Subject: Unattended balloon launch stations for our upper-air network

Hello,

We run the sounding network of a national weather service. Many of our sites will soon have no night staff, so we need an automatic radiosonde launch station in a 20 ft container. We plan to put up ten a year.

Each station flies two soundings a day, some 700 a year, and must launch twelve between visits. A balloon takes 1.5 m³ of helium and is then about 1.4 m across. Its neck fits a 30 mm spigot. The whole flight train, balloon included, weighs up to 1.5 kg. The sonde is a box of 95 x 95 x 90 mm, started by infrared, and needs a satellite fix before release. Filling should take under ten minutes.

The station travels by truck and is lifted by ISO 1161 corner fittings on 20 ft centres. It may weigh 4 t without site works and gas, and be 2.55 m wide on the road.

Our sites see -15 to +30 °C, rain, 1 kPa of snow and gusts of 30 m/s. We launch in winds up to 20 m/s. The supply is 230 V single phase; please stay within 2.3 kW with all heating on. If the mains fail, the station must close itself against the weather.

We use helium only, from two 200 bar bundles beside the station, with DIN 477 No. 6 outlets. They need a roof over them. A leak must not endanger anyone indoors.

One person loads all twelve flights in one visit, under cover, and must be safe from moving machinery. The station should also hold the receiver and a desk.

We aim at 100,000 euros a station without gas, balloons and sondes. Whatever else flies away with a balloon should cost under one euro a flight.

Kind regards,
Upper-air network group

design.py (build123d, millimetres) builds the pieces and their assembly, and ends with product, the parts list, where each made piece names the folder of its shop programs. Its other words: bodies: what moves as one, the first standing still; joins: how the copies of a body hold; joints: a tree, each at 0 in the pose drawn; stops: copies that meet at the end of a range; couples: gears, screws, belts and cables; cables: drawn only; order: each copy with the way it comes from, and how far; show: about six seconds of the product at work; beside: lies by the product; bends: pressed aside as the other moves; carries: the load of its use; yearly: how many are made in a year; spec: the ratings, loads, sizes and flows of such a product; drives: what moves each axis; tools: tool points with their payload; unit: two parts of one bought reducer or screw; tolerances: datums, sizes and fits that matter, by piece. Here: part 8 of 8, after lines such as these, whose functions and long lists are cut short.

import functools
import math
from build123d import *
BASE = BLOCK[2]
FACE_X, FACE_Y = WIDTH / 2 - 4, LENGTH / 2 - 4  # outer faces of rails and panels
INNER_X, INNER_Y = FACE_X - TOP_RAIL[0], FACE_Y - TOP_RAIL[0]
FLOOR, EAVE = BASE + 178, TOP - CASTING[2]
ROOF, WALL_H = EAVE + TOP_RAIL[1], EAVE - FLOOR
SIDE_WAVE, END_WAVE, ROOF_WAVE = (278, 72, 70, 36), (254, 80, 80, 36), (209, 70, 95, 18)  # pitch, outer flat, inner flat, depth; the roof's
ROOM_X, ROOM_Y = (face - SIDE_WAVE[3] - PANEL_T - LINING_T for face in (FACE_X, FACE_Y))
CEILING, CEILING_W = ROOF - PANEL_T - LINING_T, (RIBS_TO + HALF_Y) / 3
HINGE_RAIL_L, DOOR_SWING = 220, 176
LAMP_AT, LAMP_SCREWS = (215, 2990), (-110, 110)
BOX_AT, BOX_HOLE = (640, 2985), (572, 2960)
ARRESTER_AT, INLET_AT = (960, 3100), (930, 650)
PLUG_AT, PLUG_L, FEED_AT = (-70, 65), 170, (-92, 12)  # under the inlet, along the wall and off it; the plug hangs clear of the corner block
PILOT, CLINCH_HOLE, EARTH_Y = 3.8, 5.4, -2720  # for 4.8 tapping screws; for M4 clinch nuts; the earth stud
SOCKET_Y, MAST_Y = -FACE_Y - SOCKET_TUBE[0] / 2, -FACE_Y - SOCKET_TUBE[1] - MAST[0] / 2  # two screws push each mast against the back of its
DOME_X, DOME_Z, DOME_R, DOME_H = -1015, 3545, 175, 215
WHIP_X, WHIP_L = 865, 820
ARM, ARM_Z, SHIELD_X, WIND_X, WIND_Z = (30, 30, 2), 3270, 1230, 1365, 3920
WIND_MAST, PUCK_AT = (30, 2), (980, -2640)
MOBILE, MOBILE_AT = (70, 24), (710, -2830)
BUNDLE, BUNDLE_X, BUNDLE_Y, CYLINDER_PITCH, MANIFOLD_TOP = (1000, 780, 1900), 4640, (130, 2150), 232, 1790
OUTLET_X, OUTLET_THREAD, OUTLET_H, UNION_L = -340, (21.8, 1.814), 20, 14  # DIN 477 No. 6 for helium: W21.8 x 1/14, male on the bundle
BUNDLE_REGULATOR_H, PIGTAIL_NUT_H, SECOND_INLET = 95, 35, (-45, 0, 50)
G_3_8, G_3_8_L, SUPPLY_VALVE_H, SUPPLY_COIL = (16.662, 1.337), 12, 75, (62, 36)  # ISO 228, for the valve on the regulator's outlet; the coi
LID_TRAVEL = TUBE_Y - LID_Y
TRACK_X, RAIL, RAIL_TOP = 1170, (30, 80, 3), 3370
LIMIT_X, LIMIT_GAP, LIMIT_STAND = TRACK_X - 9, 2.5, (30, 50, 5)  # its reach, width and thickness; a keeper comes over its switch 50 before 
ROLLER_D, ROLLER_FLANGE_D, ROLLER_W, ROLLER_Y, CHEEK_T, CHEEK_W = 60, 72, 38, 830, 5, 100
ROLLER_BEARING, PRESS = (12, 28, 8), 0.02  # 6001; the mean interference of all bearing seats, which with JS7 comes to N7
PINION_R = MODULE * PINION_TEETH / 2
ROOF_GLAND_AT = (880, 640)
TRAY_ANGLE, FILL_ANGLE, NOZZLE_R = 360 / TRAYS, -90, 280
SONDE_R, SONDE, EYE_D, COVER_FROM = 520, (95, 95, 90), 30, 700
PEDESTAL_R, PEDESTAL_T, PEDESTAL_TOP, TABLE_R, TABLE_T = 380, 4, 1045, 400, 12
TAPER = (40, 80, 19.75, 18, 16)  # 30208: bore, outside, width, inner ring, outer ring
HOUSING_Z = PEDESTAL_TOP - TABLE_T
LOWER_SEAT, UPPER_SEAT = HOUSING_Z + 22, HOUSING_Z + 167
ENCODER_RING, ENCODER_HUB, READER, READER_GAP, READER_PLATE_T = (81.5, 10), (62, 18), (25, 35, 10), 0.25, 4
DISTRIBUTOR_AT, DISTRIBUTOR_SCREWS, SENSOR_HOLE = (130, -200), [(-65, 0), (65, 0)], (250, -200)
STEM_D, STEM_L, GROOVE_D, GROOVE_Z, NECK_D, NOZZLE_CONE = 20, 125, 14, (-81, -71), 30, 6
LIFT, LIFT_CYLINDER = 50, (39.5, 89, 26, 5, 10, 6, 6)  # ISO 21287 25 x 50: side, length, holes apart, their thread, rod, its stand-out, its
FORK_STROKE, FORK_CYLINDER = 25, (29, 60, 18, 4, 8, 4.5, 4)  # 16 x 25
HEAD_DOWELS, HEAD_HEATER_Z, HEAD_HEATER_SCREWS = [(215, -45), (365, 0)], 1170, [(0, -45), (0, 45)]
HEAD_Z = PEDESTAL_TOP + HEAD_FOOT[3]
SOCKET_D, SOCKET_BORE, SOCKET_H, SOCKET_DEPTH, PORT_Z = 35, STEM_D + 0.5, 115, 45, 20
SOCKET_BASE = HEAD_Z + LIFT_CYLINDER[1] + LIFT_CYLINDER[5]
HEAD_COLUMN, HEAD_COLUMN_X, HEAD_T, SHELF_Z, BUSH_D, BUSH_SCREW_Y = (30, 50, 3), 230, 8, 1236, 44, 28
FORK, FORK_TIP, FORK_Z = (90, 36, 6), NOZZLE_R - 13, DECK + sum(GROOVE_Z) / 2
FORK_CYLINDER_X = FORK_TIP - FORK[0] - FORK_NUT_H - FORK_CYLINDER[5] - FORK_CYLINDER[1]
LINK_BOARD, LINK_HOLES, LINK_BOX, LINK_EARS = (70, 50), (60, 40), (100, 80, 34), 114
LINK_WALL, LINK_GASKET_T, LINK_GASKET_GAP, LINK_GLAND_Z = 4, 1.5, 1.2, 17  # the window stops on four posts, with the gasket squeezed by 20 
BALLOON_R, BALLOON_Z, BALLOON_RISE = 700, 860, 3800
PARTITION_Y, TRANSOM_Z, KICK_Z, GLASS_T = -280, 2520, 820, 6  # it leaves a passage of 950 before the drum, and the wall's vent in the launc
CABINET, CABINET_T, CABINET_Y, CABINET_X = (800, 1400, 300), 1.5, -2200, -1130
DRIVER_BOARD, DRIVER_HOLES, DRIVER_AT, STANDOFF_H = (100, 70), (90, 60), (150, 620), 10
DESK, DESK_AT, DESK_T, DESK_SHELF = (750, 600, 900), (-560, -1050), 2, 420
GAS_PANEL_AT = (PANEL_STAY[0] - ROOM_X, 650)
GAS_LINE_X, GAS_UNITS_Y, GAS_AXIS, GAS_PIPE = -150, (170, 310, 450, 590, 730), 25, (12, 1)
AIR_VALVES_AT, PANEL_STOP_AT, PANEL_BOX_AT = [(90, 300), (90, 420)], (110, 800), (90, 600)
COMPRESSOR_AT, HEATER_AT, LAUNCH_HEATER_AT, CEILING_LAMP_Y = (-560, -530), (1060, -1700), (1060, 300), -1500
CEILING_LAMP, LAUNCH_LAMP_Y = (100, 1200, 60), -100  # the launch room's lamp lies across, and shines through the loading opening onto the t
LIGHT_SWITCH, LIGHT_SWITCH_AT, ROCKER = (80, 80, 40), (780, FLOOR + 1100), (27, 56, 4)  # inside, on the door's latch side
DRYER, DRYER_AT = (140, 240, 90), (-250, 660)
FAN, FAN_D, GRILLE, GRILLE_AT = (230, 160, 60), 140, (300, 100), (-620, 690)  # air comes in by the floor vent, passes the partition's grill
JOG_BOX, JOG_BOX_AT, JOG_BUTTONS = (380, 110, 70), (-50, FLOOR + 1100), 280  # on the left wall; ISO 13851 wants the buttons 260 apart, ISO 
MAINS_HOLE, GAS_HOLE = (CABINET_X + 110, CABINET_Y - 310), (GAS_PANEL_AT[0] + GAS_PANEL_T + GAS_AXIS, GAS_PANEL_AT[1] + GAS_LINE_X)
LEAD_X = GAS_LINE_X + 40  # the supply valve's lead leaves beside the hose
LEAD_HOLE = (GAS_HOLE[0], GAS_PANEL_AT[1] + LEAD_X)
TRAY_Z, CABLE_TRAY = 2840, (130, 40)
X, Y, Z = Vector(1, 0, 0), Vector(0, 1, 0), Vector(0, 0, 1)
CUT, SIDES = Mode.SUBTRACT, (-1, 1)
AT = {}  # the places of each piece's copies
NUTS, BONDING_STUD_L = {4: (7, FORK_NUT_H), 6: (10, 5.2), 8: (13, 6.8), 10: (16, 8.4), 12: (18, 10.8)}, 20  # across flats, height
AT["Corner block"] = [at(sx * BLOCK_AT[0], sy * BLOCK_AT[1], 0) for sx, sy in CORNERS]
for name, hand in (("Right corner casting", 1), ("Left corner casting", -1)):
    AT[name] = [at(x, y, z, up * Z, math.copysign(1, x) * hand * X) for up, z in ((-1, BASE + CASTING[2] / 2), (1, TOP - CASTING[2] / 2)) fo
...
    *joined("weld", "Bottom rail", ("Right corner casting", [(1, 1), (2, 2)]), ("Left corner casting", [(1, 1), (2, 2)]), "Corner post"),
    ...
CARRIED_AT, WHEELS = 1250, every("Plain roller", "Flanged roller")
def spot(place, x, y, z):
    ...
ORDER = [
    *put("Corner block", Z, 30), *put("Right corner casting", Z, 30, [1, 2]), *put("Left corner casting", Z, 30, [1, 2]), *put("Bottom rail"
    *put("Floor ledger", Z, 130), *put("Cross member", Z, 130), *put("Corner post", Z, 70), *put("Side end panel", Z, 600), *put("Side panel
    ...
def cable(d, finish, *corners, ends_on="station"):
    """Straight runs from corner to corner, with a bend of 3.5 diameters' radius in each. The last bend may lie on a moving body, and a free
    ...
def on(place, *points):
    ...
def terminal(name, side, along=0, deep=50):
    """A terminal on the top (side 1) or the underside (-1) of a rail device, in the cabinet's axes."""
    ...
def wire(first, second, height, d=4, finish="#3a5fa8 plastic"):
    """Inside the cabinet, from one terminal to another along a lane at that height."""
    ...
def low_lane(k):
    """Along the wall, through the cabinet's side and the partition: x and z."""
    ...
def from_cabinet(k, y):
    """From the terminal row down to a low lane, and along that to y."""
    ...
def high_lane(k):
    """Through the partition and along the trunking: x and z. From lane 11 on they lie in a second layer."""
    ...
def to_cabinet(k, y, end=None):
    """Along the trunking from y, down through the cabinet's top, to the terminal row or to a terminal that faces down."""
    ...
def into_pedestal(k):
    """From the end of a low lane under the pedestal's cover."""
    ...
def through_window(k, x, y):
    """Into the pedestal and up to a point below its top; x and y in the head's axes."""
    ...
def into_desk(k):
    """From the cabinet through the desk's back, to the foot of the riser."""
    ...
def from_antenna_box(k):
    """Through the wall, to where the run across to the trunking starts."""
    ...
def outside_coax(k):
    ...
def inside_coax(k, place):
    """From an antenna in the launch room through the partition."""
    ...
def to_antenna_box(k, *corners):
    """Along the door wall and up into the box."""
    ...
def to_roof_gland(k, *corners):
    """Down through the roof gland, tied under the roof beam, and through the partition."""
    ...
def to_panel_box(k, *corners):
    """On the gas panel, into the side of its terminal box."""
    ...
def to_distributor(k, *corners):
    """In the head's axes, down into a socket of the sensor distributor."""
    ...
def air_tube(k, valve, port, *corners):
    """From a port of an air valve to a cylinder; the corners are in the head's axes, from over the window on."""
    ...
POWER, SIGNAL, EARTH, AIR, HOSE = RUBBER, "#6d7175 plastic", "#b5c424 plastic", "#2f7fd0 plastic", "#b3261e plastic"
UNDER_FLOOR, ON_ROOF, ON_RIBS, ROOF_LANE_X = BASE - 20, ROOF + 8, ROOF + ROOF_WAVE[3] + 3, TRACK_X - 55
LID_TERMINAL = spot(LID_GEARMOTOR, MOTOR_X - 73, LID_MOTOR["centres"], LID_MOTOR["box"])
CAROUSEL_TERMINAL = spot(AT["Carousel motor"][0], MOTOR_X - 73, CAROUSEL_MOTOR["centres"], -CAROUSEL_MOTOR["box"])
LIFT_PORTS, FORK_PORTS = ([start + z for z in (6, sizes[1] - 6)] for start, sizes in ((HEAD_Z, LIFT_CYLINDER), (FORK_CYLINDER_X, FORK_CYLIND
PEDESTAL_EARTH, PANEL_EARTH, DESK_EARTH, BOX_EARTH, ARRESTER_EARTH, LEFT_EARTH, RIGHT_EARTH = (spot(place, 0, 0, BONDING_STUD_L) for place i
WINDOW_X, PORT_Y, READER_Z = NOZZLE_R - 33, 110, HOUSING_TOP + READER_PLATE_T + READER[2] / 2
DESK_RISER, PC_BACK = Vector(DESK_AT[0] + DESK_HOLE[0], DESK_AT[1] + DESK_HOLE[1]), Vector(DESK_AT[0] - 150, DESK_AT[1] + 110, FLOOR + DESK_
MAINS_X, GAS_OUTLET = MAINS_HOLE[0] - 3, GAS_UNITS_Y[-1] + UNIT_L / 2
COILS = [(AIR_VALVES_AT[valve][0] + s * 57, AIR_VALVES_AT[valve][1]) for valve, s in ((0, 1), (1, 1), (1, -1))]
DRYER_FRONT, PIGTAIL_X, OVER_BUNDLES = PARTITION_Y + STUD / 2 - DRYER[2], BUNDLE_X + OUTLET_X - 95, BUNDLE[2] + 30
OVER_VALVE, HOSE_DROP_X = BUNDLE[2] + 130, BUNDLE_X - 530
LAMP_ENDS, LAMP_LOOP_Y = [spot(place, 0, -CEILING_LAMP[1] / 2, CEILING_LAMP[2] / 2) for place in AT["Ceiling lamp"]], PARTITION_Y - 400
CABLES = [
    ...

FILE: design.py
    cable(12, POWER, spot(AT["Mains inlet"][0], FEED_AT[0], -110, FEED_AT[1]), *[(INLET_AT[0] + FEED_AT[0], y, UNDER_FLOOR) for y in (-FACE_Y - FEED_AT[1], MAINS_HOLE[1] - 100)], (MAINS_X, MAINS_HOLE[1], UNDER_FLOOR),
          (MAINS_X, MAINS_HOLE[1], FLOOR + 990), *on(CONTROL, (-285, 1090, 50), terminal("Main switch", -1, -10))),
    cable(5, EARTH, *on(CONTROL, terminal("Terminal row", -1, -225), (-225, 280, 50)), (MAINS_X + 9, MAINS_HOLE[1], FLOOR + 150), (MAINS_X + 9, MAINS_HOLE[1], UNDER_FLOOR + 15),
          (-FACE_X - 25, EARTH_Y + 60, UNDER_FLOOR + 15), (-FACE_X - 25, EARTH_Y + 60, FLOOR - 80), (-INNER_X - 10, EARTH_Y + 60, FLOOR - 80), (-INNER_X - 10, EARTH_Y + 7, FLOOR - 80)),
    cable(9, EARTH, *on(AT["Earth stud"][0], (0, 0, 5.3), (0, 0, 120)), (-FACE_X - 185, EARTH_Y - 100, BASE + 20), (-FACE_X - 185, EARTH_Y - 100, 5)),
    cable(5, EARTH, *from_cabinet(0, 900), PEDESTAL_EARTH + Z * 70, PEDESTAL_EARTH),
    cable(5, EARTH, *from_cabinet(1, PANEL_EARTH.Y), (low_lane(1)[0], PANEL_EARTH.Y, PANEL_EARTH.Z), PANEL_EARTH),
    cable(5, EARTH, *from_cabinet(7, LEFT_EARTH.Y - 100), (low_lane(7)[0], LEFT_EARTH.Y - 25, LEFT_EARTH.Z), LEFT_EARTH - Y * 25, LEFT_EARTH),
    cable(5, EARTH, LEFT_EARTH + (6, 12, 0), RIGHT_EARTH + (-6, 12, 0)),
    cable(5, EARTH, *into_desk(12)[:-1], (DESK_EARTH.X, DESK_EARTH.Y, low_lane(12)[1]), DESK_EARTH),
    *[cable(5, EARTH, *on(CONTROL, terminal("Terminal row", -1, x), (x, y, 50), (x, y, z))) for (x, y), z in ((CASE_EARTH, BONDING_STUD_L), (DOOR_EARTH, CABINET[2] - 20))],
    cable(5, EARTH, *on(CONTROL, (368, TRAY_Z - FLOOR, 110), (368, 450, 110), (-40, 450, 50), terminal("Terminal row", 1, -40))),
    # in the cabinet
    wire(terminal("Main switch", 1, -10), terminal("Surge arrester", 1, -8), 1260, 6, POWER),
    wire(terminal("Surge arrester", 1, 8), terminal("Residual current breaker", 1), 1260, 6, POWER),
    cable(6, EARTH, *on(CONTROL, terminal("Surge arrester", -1, 15, 35), (-200, 560, 35), (-170, 500, 35), terminal("Terminal row", 1, -170, 35))),
    wire(terminal("Residual current breaker", -1), terminal("Circuit breakers", -1, -45), 1100, 6, POWER),
    cable(8, POWER, *on(CONTROL, terminal("Circuit breakers", 1, -25), (-70, 1320, 50), (-350, 1320, 50), (-350, 480, 50), (-200, 480, 50), terminal("Terminal row", 1, -200))),
    cable(6, POWER, *on(CONTROL, terminal("Terminal row", 1, -220, 35), (-220, 450, 35), (-335, 450, 35), (-335, 1070, 35), (-255, 1070, 35), terminal("Main switch", -1, 20, 35))),
    wire(terminal("Main switch", 1, 20, 35), terminal("Backup breakers", 1, -25, 35), 1280, 6, POWER),
    wire(terminal("Backup breakers", 1, 25), terminal("Power supply", 1), 1275, 5, POWER),
    wire(terminal("Backup breakers", 1), terminal("Contactor pair", 1), 1295, 5, POWER),
    wire(terminal("Contactor pair", -1, 30), terminal("Carousel inverter", 1, 0, 85), 1015, 5, POWER),
    wire(terminal("Contactor pair", -1, 10, 70), terminal("Lid inverter", 1, 0, 70), 1035, 5, POWER),
    wire(terminal("Power supply", -1, -15), terminal("Logic controller", 1), 1060),
    wire(terminal("Power supply", -1, 15), terminal("Safety relay", 1, -5), 1075),
    wire(terminal("Contactor pair", -1, 40, 35), terminal("Safety relay", 1, 5, 35), 990),
    wire(terminal("Safety relay", 1, 0, 75), terminal("Enabling relay", 1, 0, 75), 975),
    wire(terminal("Enabling relay", -1), terminal("Terminal row", 1, 185), 760, 6, SIGNAL),
    wire(terminal("Enabling relay", -1, 0, 75), terminal("Carousel inverter", -1, 10, 75), 745),
    wire(terminal("Safety relay", -1, 0, 100), terminal("Lid inverter", -1, 10, 105), 730),
    wire(terminal("Power supply", -1, -25, 75), terminal("Router", 1, 0, 75), 1000),
    wire(terminal("Router", -1, -10), terminal("Logic controller", -1, 70), 800, 5, SIGNAL),
    wire(terminal("Router", -1, 10, 75), terminal("Terminal row", 1, 125, 60), 500, 5, SIGNAL),
    wire(terminal("Logic controller", -1, -80), terminal("Lid inverter", -1, 25), 790),
    wire(terminal("Logic controller", -1, -65, 35), terminal("Carousel inverter", -1, 25, 35), 775),
    wire(terminal("Logic controller", -1, -30), terminal("Terminal row", 1, -120), 700, 9, SIGNAL),
    wire(terminal("Logic controller", -1, 40, 42), (DRIVER_AT[0], DRIVER_AT[1] + 35, 42), 740, 5, SIGNAL),
    wire(terminal("Safety relay", -1, -5, 42), (DRIVER_AT[0] - 35, DRIVER_AT[1] + 35, 42), 710),
    wire(terminal("Safety relay", -1, 5), terminal("Terminal row", 1, -95), 525, 6, SIGNAL),
    wire((DRIVER_AT[0], DRIVER_AT[1] - 35, 42), terminal("Terminal row", 1, -70, 42), 555, 6, SIGNAL),
    # carousel, filling head and gas panel
    cable(8, POWER, *on(CONTROL, terminal("Carousel inverter", -1, -10, low_lane(6)[0] - CABINET_X - 50), (-260, 700, 105), (-260, 500, low_lane(6)[0] - CABINET_X), (-260, low_lane(6)[1] - FLOOR, low_lane(6)[0] - CABINET_X)),
          (low_lane(6)[0], 800, low_lane(6)[1]), *into_pedestal(1), (CAROUSEL_TERMINAL.X, CAROUSEL_TERMINAL.Y, 600), CAROUSEL_TERMINAL),
    cable(8, SIGNAL, *from_cabinet(5, 850), *through_window(0, *SENSOR_HOLE), *on(HEAD, (*SENSOR_HOLE, PEDESTAL_TOP + 80), (DISTRIBUTOR_AT[0] + 52, SENSOR_HOLE[1] + 10, PEDESTAL_TOP + 80),
          (DISTRIBUTOR_AT[0] + 52, SENSOR_HOLE[1] + 10, PEDESTAL_TOP + 30))),
    cable(4.5, SIGNAL, *to_distributor(0, *[(0, -r, z) for r, z in ((READER_X + READER[0], READER_Z), (130, READER_Z), (130, 1120))])),
    *[cable(3, SIGNAL, *to_distributor(2 + k, (NOZZLE_R, -LIFT_CYLINDER[0] / 2, z), (NOZZLE_R, -70 - 10 * k, z), (NOZZLE_R, -70 - 10 * k, 1170 + 10 * k))) for k, z in enumerate((HEAD_Z + 15, HEAD_Z + LIFT_CYLINDER[1] - 15))],
    *[cable(3, SIGNAL, *to_distributor(4 + k, (x, -FORK_CYLINDER[0] / 2, FORK_Z), (x, -70, FORK_Z), (x, -70, 1200 + 10 * k))) for k, x in enumerate((FORK_CYLINDER_X + 15, FORK_CYLINDER_X + FORK_CYLINDER[1] - 15))],
    cable(5, SIGNAL, *from_cabinet(4, 820), *through_window(2, NOZZLE_R + 25, 135), *on(HEAD, *[(x, y, HEAD_Z + LINK_GLAND_Z) for x, y in ((NOZZLE_R + 25, 135), (SONDE_R, 135), (SONDE_R, LINK_BOARD[1] / 2 - 4))])),
    cable(6, POWER, *from_cabinet(15, 880), *through_window(8, WINDOW_X + 8, 135), *on(HEAD, *[(x, y, HEAD_HEATER_Z) for x, y in ((WINDOW_X + 8, 135), (HEAD_COLUMN_X - 30, 135), (HEAD_COLUMN_X - 30, 20))])),
    cable(10, SIGNAL, *from_cabinet(3, GAS_PANEL_AT[1] + 215), *on(GAS, (215, PANEL_BOX_AT[1], 30), (PANEL_BOX_AT[0] + 60, PANEL_BOX_AT[1], 30))),
    cable(6, SIGNAL, *from_cabinet(2, GAS_PANEL_AT[1] + 245), *on(GAS, (245, PANEL_STOP_AT[1], 30), (PANEL_STOP_AT[0] + 34, PANEL_STOP_AT[1], 30))),
    cable(6, SIGNAL, *from_cabinet(14, JOG_BOX_AT[0]), *[(x, JOG_BOX_AT[0], z) for x, z in ((30 - ROOM_X, low_lane(14)[1]), (30 - ROOM_X, JOG_BOX_AT[1] - JOG_BOX[1] / 2))]),
    *[cable(5, SIGNAL, *to_panel_box(k, (GAS_LINE_X + x, GAS_UNITS_Y[unit], z))) for k, (unit, x, z) in enumerate(((1, 18, 70), (3, 25, 80), (4, 45, 67)), 1)],
    cable(5, SIGNAL, *on(AT["Supply valve"][0], (SUPPLY_COIL[0], 0, SUPPLY_COIL[1]), (100, 0, SUPPLY_COIL[1])), (BUNDLE_X + OUTLET_X + 100, BUNDLE_Y[0] + 10, OVER_VALVE), (HOSE_DROP_X, BUNDLE_Y[0] + 10, OVER_VALVE),
          (HOSE_DROP_X, BUNDLE_Y[0] + 10, 4), (*LEAD_HOLE, 4), *on(GAS, *[(x, PANEL_BOX_AT[1] - 35, GAS_AXIS) for x in (LEAD_X, PANEL_BOX_AT[0] - 60)])),
    *[cable(5, SIGNAL, *on(GAS, (x, y, 18), (x, y, 50 + 15 * k), *[(PANEL_BOX_AT[0] + 17 - 20 * k, PANEL_BOX_AT[1] - dy, z) for dy, z in ((120, 50 + 15 * k), (80, 30), (45, 30))]))
      for k, (x, y) in enumerate(COILS)],
    # air and gas
    cable(6, AIR, *on(AT["Compressor"][0], (170, 30, 260), (170, 90, 260)), (DRYER_AT[0], COMPRESSOR_AT[1] + 90, FLOOR + 260), (DRYER_AT[0], DRYER_FRONT, FLOOR + 260)),
    *[cable(6, AIR, *[(start, DRYER_FRONT + 10 + 12 * k, FLOOR + 260 + 25 * k) for start in (DRYER_AT[0] - DRYER[0] / 2, -860)], (low_lane(13 - k)[0], DRYER_FRONT + 10 + 12 * k, low_lane(13)[1]),
            (low_lane(13 - k)[0], GAS_PANEL_AT[1] + x - 50 * k, low_lane(13)[1]), *on(GAS, (x - 50 * k, y - 65, low_lane(13 - k)[0] - GAS_PANEL_AT[0]), (x, y - 65, 9), (x, y - 27.5, 9))) for k, (x, y) in enumerate(AIR_VALVES_AT)],
    *[air_tube(3 + k, 0, 2 * k - 1, (WINDOW_X, 68 + 10 * k, z), (NOZZLE_R, 68 + 10 * k, z), (NOZZLE_R, LIFT_CYLINDER[0] / 2 + 3, z)) for k, z in enumerate(LIFT_PORTS)],
    *[air_tube(5 + k, 1, 1 - 2 * k, (WINDOW_X, 90 + 10 * k, FORK_Z - 60), (x, 90 + 10 * k, FORK_Z), (x, FORK_CYLINDER[0] / 2 + 3, FORK_Z)) for k, x in enumerate(FORK_PORTS)],
    cable(12, HOSE, *on(GAS, (GAS_LINE_X, GAS_OUTLET - PIPE_IN, GAS_AXIS), (GAS_LINE_X, GAS_OUTLET + 70, GAS_AXIS), (GAS_LINE_X, GAS_OUTLET + 70, 300), (GAS_LINE_X, 72, 300)), *through_window(7, NOZZLE_R, PORT_Y),
          *on(HEAD, (NOZZLE_R, PORT_Y, SOCKET_BASE + GAS_PORT_Z), (NOZZLE_R, SOCKET_D / 2 + 3, SOCKET_BASE + GAS_PORT_Z)), ends_on="gas socket"),
    cable(12, HOSE, spot(AT["Supply valve"][0], 0, 0, SUPPLY_VALVE_H - PIPE_IN), (BUNDLE_X + OUTLET_X, BUNDLE_Y[0], OVER_VALVE), (HOSE_DROP_X, BUNDLE_Y[0], OVER_VALVE), (HOSE_DROP_X, BUNDLE_Y[0], 7), (*GAS_HOLE, 7),
          spot(GAS, GAS_LINE_X, GAS_UNITS_Y[0] - UNIT_L / 2 + PIPE_IN, GAS_AXIS)),
    cable(8, INOX, spot(AT["Pigtail nut"][0], 0, 0, PIGTAIL_NUT_H), (BUNDLE_X + OUTLET_X, BUNDLE_Y[1], OVER_BUNDLES), (PIGTAIL_X, BUNDLE_Y[1] - 200, OVER_BUNDLES), (PIGTAIL_X, BUNDLE_Y[0], OVER_BUNDLES),
          *on(AT["Bundle regulator"][0], (PIGTAIL_X - BUNDLE_X - OUTLET_X, *SECOND_INLET[1:]), SECOND_INLET)),
    cable(7, POWER, *from_cabinet(8, COMPRESSOR_AT[1] - 60), (low_lane(8)[0], COMPRESSOR_AT[1] - 60, FLOOR + 300), *on(AT["Compressor"][0], (-200, -60, 300), (-170, 0, 300), (-120, 0, 300))),
    # roof and launch room
    cable(9, POWER, *to_roof_gland(0, LID_TERMINAL, (ROOF_GLAND_AT[0] - 20, LID_TERMINAL.Y, LID_TERMINAL.Z)), *to_cabinet(0, PARTITION_Y, terminal("Lid inverter", -1, -10, 90))[1:]),
    *[cable(4.5, SIGNAL, *to_roof_gland(k, *on(place, (0, 0, 70), (0, 0, 88), (ROOF_LANE_X - LIMIT_X, 0, 88)), (ROOF_LANE_X, place.position.Y - s * 80, z), (ROOF_LANE_X, y, z), (ROOF_GLAND_AT[0] - 60, y, z), (ROOF_GLAND_AT[0] - 60, ROOF_GLAND_AT[1] + s * 60, ROOF + 80)),
            *to_cabinet(2 * k, PARTITION_Y)[1:]) for k, s, y, z, place in zip((1, 2), SIDES, (410, 830), (ON_RIBS, ON_ROOF), AT["Lid limit switch"])],
    *[cable(6, SIGNAL, (x, PARTITION_Y + 50, z - h), (x, PARTITION_Y + 50, high_lane(k)[1]), *to_cabinet(k, PARTITION_Y + 50 + 10 * k)) for k, (x, z), h in ((5, SNIFFER_AT, 50), (7, BEEPER_AT, 40))],
    cable(5, SIGNAL, *on(AT["Door switch"][0], (-44, 0, 7), (-90, 0, 7), (-90, high_lane(6)[1] - TRANSOM_Z + SWITCH_DROP, 40)), *to_cabinet(6, PARTITION_Y - 60)),
    cable(5, SIGNAL, *[(x, y, high_lane(11)[1]) for x, y in ((30 - ROOM_X, -SIDE_WAVE[0] / 4 - FAN[0] / 2), (30 - ROOM_X, PARTITION_Y + 60), (high_lane(11)[0], PARTITION_Y + 60))],
          *to_cabinet(11, PARTITION_Y, terminal("Terminal row", 1, 65))[1:]),
    cable(7, POWER, *on(AT["Launch room heater"][0], (0, -400, 120), (0, -450, 120)), *[(x, LAUNCH_HEATER_AT[1] - 450, high_lane(12)[1]) for x in (LAUNCH_HEATER_AT[0], high_lane(12)[0])],
          *to_cabinet(12, PARTITION_Y, terminal("Terminal row", 1, 155))[1:]),
    cable(7, POWER, LAMP_ENDS[1], *[(high_lane(3)[0], y, z) for y, z in ((LAUNCH_LAMP_Y, LAMP_ENDS[1].Z), (LAUNCH_LAMP_Y, high_lane(3)[1]), (LAMP_LOOP_Y, high_lane(3)[1]), (LAMP_LOOP_Y, LAMP_ENDS[0].Z))],
          (LAMP_ENDS[0].X, LAMP_LOOP_Y, LAMP_ENDS[0].Z), LAMP_ENDS[0]),
    # operator's room
    cable(5, SIGNAL, *on(AT["Alarm beacon"][0], (0, BEACON[1] / 2, 20), (0, BEACON[1] / 2 + 40, 20)), (BEACON_AT[0], PARTITION_Y - 50, high_lane(13)[1]), *to_cabinet(13, PARTITION_Y - 50, terminal("Terminal row", 1, 95))),
    cable(7, POWER, *on(AT["Ceiling lamp"][0], (-50, 500, 30), (-200, 500, 30)), *to_cabinet(3, CEILING_LAMP_Y - 500, terminal("Terminal row", 1, 215))),
    cable(7, POWER, *on(AT["Heater"][0], (0, 400, 120), (0, 700, 120)), (HEATER_AT[0], HEATER_AT[1] + 700, CEILING - 80), (-700, HEATER_AT[1] + 700, CEILING - 80), *to_cabinet(3, HEATER_AT[1] + 700)),
    cable(7, POWER, (LAMP_AT[0], -FACE_Y, LAMP_AT[1]), (LAMP_AT[0], -ROOM_Y + 100, LAMP_AT[1]), *to_cabinet(1, -ROOM_Y + 100, terminal("Terminal row", 1, 230))),
    cable(6, POWER, *[(LIGHT_SWITCH_AT[0], 6 - ROOM_Y, z) for z in (LIGHT_SWITCH_AT[1] + LIGHT_SWITCH[1] / 2, high_lane(15)[1])], *to_cabinet(15, 6 - ROOM_Y, terminal("Terminal row", 1, 200))),
    cable(8, POWER, *into_desk(9), (DESK_AT[0] - 150, DESK_RISER.Y, low_lane(9)[1]), (DESK_AT[0] - 150, DESK_AT[1] + 170, low_lane(9)[1])),
    cable(8, POWER, *into_desk(16), (DESK_AT[0] - 100, DESK_RISER.Y, low_lane(16)[1]), (DESK_AT[0] - 100, DESK_AT[1] + 170, low_lane(16)[1])),
    cable(5, SIGNAL, *from_cabinet(18, DESK_RISER.Y + 110), *on(DESK_PLACE, *[(x, y, low_lane(18)[1] - FLOOR) for x, y in ((DESK_HOLE[0] - 28, DESK_HOLE[1] + 110), (DESK_HOLE[0] - 28, DESK_HOLE[1] - 15),
          (-120, DESK_HOLE[1] - 15), (-120, 170))])),
    cable(6, SIGNAL, *into_desk(10), (*tuple(DESK_RISER)[:2], PC_BACK.Z - 20), (PC_BACK.X - 60, DESK_RISER.Y - 60, PC_BACK.Z - 20), PC_BACK - (60, 0, 20)),
    cable(6, SIGNAL, *into_desk(11)[:-1], *on(DESK_PLACE, (DESK_HOLE[0] + 14, DESK_HOLE[1] + 25, low_lane(11)[1] - FLOOR), (DESK_HOLE[0] + 14, DESK_HOLE[1] + 25, DESK[2] + 30), (DESK_STOP_AT[0], DESK_HOLE[1] + 25, DESK[2] + 30),
          (DESK_STOP_AT[0], DESK_STOP_AT[1] + 34, DESK[2] + 30))),
    cable(5, SIGNAL, *on(DESK_PLACE, *[(x, y, DESK[2] + 30) for x, y in ((RESET_AT[0] + 15, RESET_AT[1] - 34), (RESET_AT[0] + 15, DESK_STOP_AT[1]), (DESK_STOP_AT[0] + 34, DESK_STOP_AT[1]))])),
    *[cable(7, POWER, *on(DESK_PLACE, (-120 + 30 * k, 170, 150), (-120 + 30 * k, DESK_HOLE[1] - 15 + 15 * k, 150), (DESK_HOLE[0] - 20, DESK_HOLE[1] - 15 + 15 * k, 150), (DESK_HOLE[0] - 20, DESK_HOLE[1] - 15 + 15 * k, z),
            (x, DESK_HOLE[1] - 15 + 15 * k, z), (x, y, z))) for k, (x, y, z) in enumerate(((-100, 110, DESK_SHELF + 70), (70, 90, DESK_SHELF + 80), (-150, 145, DESK[2] + 150)))],
    cable(5, SIGNAL, *on(DESK_PLACE, (-30, 110, DESK_SHELF + 25), (-30, 150, DESK_SHELF + 25), (80, 150, DESK_SHELF + 25), (80, 90, DESK_SHELF + 25))),
    *[cable(5, SIGNAL, *on(DESK_PLACE, (-200 - 15 * k, 110, DESK_SHELF + 90), (-200 - 15 * k, 160, DESK_SHELF + 90), (DESK_HOLE[0] - 10 * k, DESK_HOLE[1] - 25, DESK_SHELF + 160), (DESK_HOLE[0] - 10 * k, DESK_HOLE[1] - 25, z),
            (x, y + 40, z), (x, y, z))) for k, (x, y, z) in enumerate(((-190, 145, DESK[2] + 190), (-170, -80, DESK[2] + 16)))],
    # antennas and weather sensors
    *[outside_coax(k) for k in range(3)], inside_coax(3, REPEATER_AT), inside_coax(4, PICK_UP_AT),
    cable(5, SIGNAL, *from_antenna_box(3), *to_cabinet(8, from_antenna_box(3)[-1][1], terminal("Terminal row", 1, -55))),
    cable(5, POWER, *from_antenna_box(4), *to_cabinet(14, from_antenna_box(4)[-1][1], terminal("Router", -1, 0, 90))),
    cable(4, POWER, (MOBILE_AT[0] - MOBILE[0] / 2, MOBILE_AT[1], ON_ROOF), (BOX_AT[0] - 30, MOBILE_AT[1], ON_ROOF), (BOX_AT[0] - 30, MAST_Y, ON_ROOF), (BOX_AT[0] - 30, MAST_Y, BOX_AT[1] + 85)),
    cable(5, EARTH, BOX_EARTH, BOX_EARTH - Y * 25, (BOX_AT[0] + 70, BOX_EARTH.Y - 25, BOX_EARTH.Z), (BOX_AT[0] + 70, MAST_Y, BOX_AT[1] + 85)),
    cable(5, EARTH, ARRESTER_EARTH, ARRESTER_EARTH - Y * 20, (ARRESTER_AT[0] + 55, ARRESTER_EARTH.Y - 20, ARRESTER_EARTH.Z)),
    cable(5, POWER, *to_antenna_box(0, (DOME_X, MAST_Y, DOME_Z + 40))),
    cable(5, POWER, (WHIP_X, MAST_Y, DOME_Z + 40), (WHIP_X, MAST_Y, MAST_Z - 40), (ARRESTER_AT[0] - 25, MAST_Y, MAST_Z - 40), (ARRESTER_AT[0] - 25, MAST_Y, ARRESTER_AT[1] - 55)),
    cable(5, POWER, *to_antenna_box(1, (ARRESTER_AT[0] + 25, MAST_Y, ARRESTER_AT[1] - 55))),
    cable(5, POWER, *to_antenna_box(2, (WIND_X - 19.5, ARM_Y, WIND_Z), (WIND_X - 19.5, ARM_Y, ARM_Z + 100), (WIND_X - 19.5, ARM_Y - 20, ARM_Z + 40), (WIND_X - 19.5, ARM_Y - 20, ARM_Z), (WHIP_X - 35, ARM_Y - 20, ARM_Z))),
    cable(4, POWER, (SHIELD_X + 45, ARM_Y - 20, ARM_Z + 27), (SHIELD_X + 45, ARM_Y - 20, ARM_Z + 5), (WHIP_X - 45, ARM_Y - 20, ARM_Z + 5), (WHIP_X - 45, MAST_Y, BOX_AT[1]), (BOX_AT[0] + 90, MAST_Y, BOX_AT[1])),
    cable(4, POWER, (PUCK_AT[0], PUCK_AT[1] - 42, ON_ROOF), (PUCK_AT[0], PUCK_AT[1] - 100, ON_ROOF), (BOX_AT[0] + 40, -FACE_Y + 100, ON_ROOF), (BOX_AT[0] + 40, MAST_Y, ON_ROOF), (BOX_AT[0] + 40, MAST_Y, BOX_AT[1] + 85)),
    # the sonde's string, from its unwinder to the nozzle
    {"d": 1.5, "finish": WHITE_PLASTIC, "through": [["sonde", list(spot(AT["Radiosonde"][0], 0, 30, SONDE[2] + 14)), list(Z)], ["balloon", list(spot(AT["Nozzle"][0], NECK_D / 2, 0, 10)), list(Y)]]},
]

# ================================================================ Product

BALLOON = ["Filled balloon-1", "Nozzle-1", "Check valve-1", "Valve retainer-1", "Neck collar-1"]
ON_CAROUSEL = every("Spindle", "Taper inner ring", "Shaft nut", "Hub key", "Pulley key", "End washer", "End bolt with thread lock", "Large pulley", "Encoder ring", "Encoder set screw", "Hub", "Clamp ring", "Deck quadrant", "Deck rib",
                    "Drum skirt", "Nozzle seat", "Seat washer", "Seat circlip", "Deck bolt with thread lock", "Rib bolt", "Rib nut", "Tray", "Tray cover", "Nozzle", "Check valve", "Valve retainer", "Neck collar", "Folded balloon", "Radiosonde")

BODIES = {
    "station": every("Corner block"),
    "carousel": [copy for copy in ON_CAROUSEL if copy not in [*BALLOON, "Radiosonde-1"]],
    "drive pulley": every("Small pulley", "Pulley set screw", "Carousel worm wheel"),
    "carousel rotor": every("Carousel rotor"),
    "gas socket": every("Coupling rod", "Socket stud", "Gas socket", "Socket O-ring", "Gas fitting"),
    "fork": every("Release rod", "Release fork", "Fork bolt", "Fork nut"),
    "lid": every("Carriage side bar", "Carriage cross bar", "Carriage post", "Carriage low bar", "Carriage brace", "Roller cheek", "Keeper cheek", "Rack hanger", "Rack", "Rack screw", "Roller inner ring",
                 "Bearing spacer", "Axle shim", "Axle bolt", "Axle nut", "Lid middle panel", "Lid end panel", "Lid gable", "Lid purlin", "Lid screw", "Lid rivet nut",
                 "Keeper pad", "Pad screw", "Lid side skirt", "Lid end skirt", "Lid brush", "Wing screw", "Ridge foam", "Wing foam", "Lid shim", "Lid washer"),
    "cross shaft": every("Cross shaft", "Pinion", "Pinion key", "Shaft key", "Pinion set screw", "Pillow block ring", "Grub screw", "Lid worm wheel"),
    "lid rotor": every("Lid rotor"),
    **{f"roller {k}": [WHEELS[k - 1], f"Roller outer ring-{2 * k - 1}", f"Roller outer ring-{2 * k}"] for k in range(1, 5)},
    "door": every("Door stile", "Door rail", "Hinge rail", "Outer skin", "Inner skin", "Door core", "Hinge strap", "Strap screw", "Latch barrel", "Lock cylinder", "Barrel nut", "Barrel sleeve", "Door sign"),
    "handle": ["Door handle-1", "Latch tongue-1", "Tongue screw-1"],
    "lock spindle": ["Lock spindle-1", "Latch tongue-2", "Tongue screw-2"],
    "lock plug": ["Lock plug-1"],
    "inner door": every("Inner door stile", "Inner latch stile", "Inner door rail", "Door pane", "Inner latch barrel", "Inner barrel nut", "Inner hinge eye", "Door magnet",
                        "Glazing gasket", "Long glazing bead", "Short glazing bead", "Bead screw"),
    "inner handle": every("Inner handle", "Inner tongue", "Inner tongue screw"),
    "balloon": BALLOON,
    "sonde": ["Radiosonde-1"],
}


def joint(name, kind, on, moves, place, axis, **words):
    return {"name": name, "type": kind, "on": on, "moves": moves, "at": [round(v, 3) for v in place.position], "axis": list(axis), **words}


FILLING_PLACE = spot(HEAD, NOZZLE_R, 0, FORK_Z)
product = {
    "name": "Automatic radiosonde launch station",
    "yearly": 10,
    "pieces": PIECES,
    "bodies": BODIES,
    "joins": JOINS,

    "joints": [
        joint("carousel", "hinge", "station", "carousel", AT["Hub"][0], Z),
        joint("drive pulley", "hinge", "station", "drive pulley", AT["Carousel worm wheel"][0], Z),
        joint("carousel rotor", "hinge", "station", "carousel rotor", AT["Carousel rotor"][0] * Pos(0, CAROUSEL_MOTOR["centres"]), Y),
        joint("coupling", "slide", "station", "gas socket", AT["Gas socket"][0], Z, range=[0, LIFT]),
        joint("release", "slide", "station", "fork", FORK_AT, -Y, range=[0, FORK_STROKE]),
        joint("lid", "slide", "station", "lid", CARRIAGE * Pos(0, 0, RAIL_TOP), Y, range=[0, LID_TRAVEL]),
        joint("cross shaft", "hinge", "station", "cross shaft", LID_GEARMOTOR, -X),
        joint("lid rotor", "hinge", "station", "lid rotor", LID_GEARMOTOR * Pos(0, LID_MOTOR["centres"]), Y),
        *[joint(f"roller {k + 1}", "hinge", "lid", f"roller {k + 1}", place, -X) for k, place in enumerate(ROLLERS)],
        joint("door", "hinge", "station", "door", AT["Hinge leaf"][0], -Z, range=[0, DOOR_SWING], after={"latch": 90, "lock": 90}, holds_by="hand"),
        joint("latch", "hinge", "door", "handle", AT["Door handle"][0], -Y, range=[0, 90], holds_by=["Latch barrel-1", "Door handle-1"]),
        joint("lock", "hinge", "door", "lock spindle", AT["Lock spindle"][0], -Y, range=[0, 90], holds_by=["Lock cylinder-1", "Lock spindle-1"]),
        joint("key", "hinge", "door", "lock plug", AT["Lock plug"][0], -Y, range=[0, 90], after={"lock": 90}, holds_by=["Lock cylinder-1", "Lock plug-1"]),  # the opening turn; the locking turn is left off
        joint("inner door", "hinge", "station", "inner door", AT["Inner hinge pin"][0], -Z, range=[0, 90], after={"inner latch": 90}, holds_by="hand"),
        joint("inner latch", "hinge", "inner door", "inner handle", INNER_LATCH, Y, range=[0, 90], holds_by=["Inner latch barrel-1", "Inner handle-1"]),
        # balloon and sonde fly free, the one by its lift and the other on its string
        joint("balloon", "slide", "carousel", "balloon", AT["Nozzle"][0], Z, range=[0, BALLOON_RISE], loose=True),
        joint("sonde", "slide", "carousel", "sonde", AT["Radiosonde"][0], Z, range=[0, BALLOON_RISE], loose=True, after={"balloon": BALLOON_RISE}),
    ],
    "stops": [
        {"joint": "lid", "at": 0, "between": ["Carriage post-1", "Buffer-1"]},
        {"joint": "lid", "at": LID_TRAVEL, "between": ["Carriage post-2", "Buffer-2"]},
        {"joint": "door", "at": 0, "between": ["Door stile-2", "Door seal-1"]},
        {"joint": "door", "at": DOOR_SWING, "between": ["Outer skin-1", "Wall stop-1"]},
        {"joint": "inner door", "at": 0, "between": ["Inner latch stile-1", "Inner door seal-1"]},
        {"joint": "inner door", "at": 90, "between": ["Inner door rail-1", "Door stop-1"]},
    ],
    "bends": [["Rim trim-1", "Lid brush-1"]],
    "couples": [
        {"follows": "drive pulley", "drive": "carousel", "between": ["Small pulley-1", "Large pulley-1"], "belt": "Timing belt-1"},
        {"follows": "carousel rotor", "drive": "drive pulley", "ratio": 200, "between": ["Carousel rotor-1", "Carousel worm wheel-1"], "unit": True},
        {"follows": "cross shaft", "drive": "lid", "ratio": math.degrees(1 / PINION_R), "between": ["Pinion-2", "Rack-2"]},
        {"follows": "lid rotor", "drive": "cross shaft", "ratio": 60, "between": ["Lid rotor-1", "Lid worm wheel-1"], "unit": True},
        *[{"follows": f"roller {k + 1}", "drive": "lid", "between": [WHEELS[k], f"Lid rail-{k // 2 + 1}"], "friction": True} for k in range(4)],
    ],
    # The controller turns the carousel only with the socket down and the fork open, and creeps at 0.5 degrees a second onto twelve taught encoder readings.
    # It opens the fork on a full balloon only with the lid open, and shuts the lid only when the infrared link has lost the sonde.
    "drives": [
        {"joint": "carousel", "by": ["Carousel motor-1", "Carousel rotor-1"], "rated": 100, "peak": 150, "speed": 8},  # the slip clutch limits the peak
        {"joint": "coupling", "by": ["Coupling cylinder-1", "Coupling rod-1"], "rated": 200, "peak": 295, "speed": 50},
        {"joint": "release", "by": ["Release cylinder-1", "Release rod-1"], "rated": 60, "peak": 90, "speed": 100},
        {"joint": "lid", "by": ["Lid motor-1", "Lid rotor-1"], "rated": 500, "peak": 830, "speed": 118, "brake": True},
    ],
    "tools": [{"on": "Tray-1", "at": list(AT["Radiosonde"][0].position), "payload_kg": 1.5}, {"on": "Release fork-1", "at": list(FILLING_PLACE), "payload_kg": 2}],
    "carries": [{"on": ["Top tread-1"], "newtons": 1200}],
    "cables": CABLES,
    "order": ORDER,
    "show": [
        {"move": {"balloon": BALLOON_RISE, "sonde": BALLOON_RISE}, "seconds": 1.5},
        {"move": {"lid": LID_TRAVEL, "carousel": -TRAY_ANGLE}, "seconds": 1.6},
        {"move": {"release": FORK_STROKE}, "seconds": 0.3},
        {"move": {"coupling": LIFT}, "seconds": 0.5},
        {"move": {"coupling": 0}, "seconds": 0.5},
        {"move": {"lid": 0}, "seconds": 1.5},
        {"move": {"release": 0}, "seconds": 0.3},
    ],
    "beside": every("Step foot", "Step back leg", "Step front leg", "Step top bar", "Step low bar", "Step bearer", "Step stringer", "Step brace", "Top tread", "Low tread"),
    "spec": {
        "grams": (3500 + 640 + 130 + 1800) * 1000,
        "volts": 230, "watts": 2300,
        "use": "outdoor", "hot": {"Heater-1": 85, "Launch room heater-1": 85, "Head heater-1": 70},
        # the valves shut and the regulator drops 10 bar to 1 inside their bodies, whose bores are drawn plain
        "flows": [{"of": "helium", "bar": 10, "bore": 8, "in": list(spot(UNITS[0], 0, 15 - UNIT_L / 2, GAS_AXIS)), "out": list(spot(UNITS[-1], 0, UNIT_L / 2 - 15, GAS_AXIS))}],
    },
    "tolerances": {
        "Bearing housing": {"general": "ISO 2768-mK", "features": [{"at": [0, 0, z - HOUSING_Z], "d": TAPER[1] - PRESS, "size": "JS7", "ra": 1.6} for z in (LOWER_SEAT - 8, UPPER_SEAT + 8)]},
        "Spindle": {"general": "ISO 2768-mK", "features": [{"at": [(TAPER[0] + PRESS) / 2, 0, UPPER_SEAT], "size": "js7", "ra": 0.8}]},
        **{name: {"general": "ISO 2768-mK", "features": [{"at": [0, 0, s * (ROLLER_W - ROLLER_BEARING[2]) / 2], "d": ROLLER_BEARING[1] - PRESS, "size": "JS7"} for s in SIDES]}
           for name in ("Plain roller", "Flanged roller")},
        "together": [["Head foot", "Pedestal top"]],
    },
}
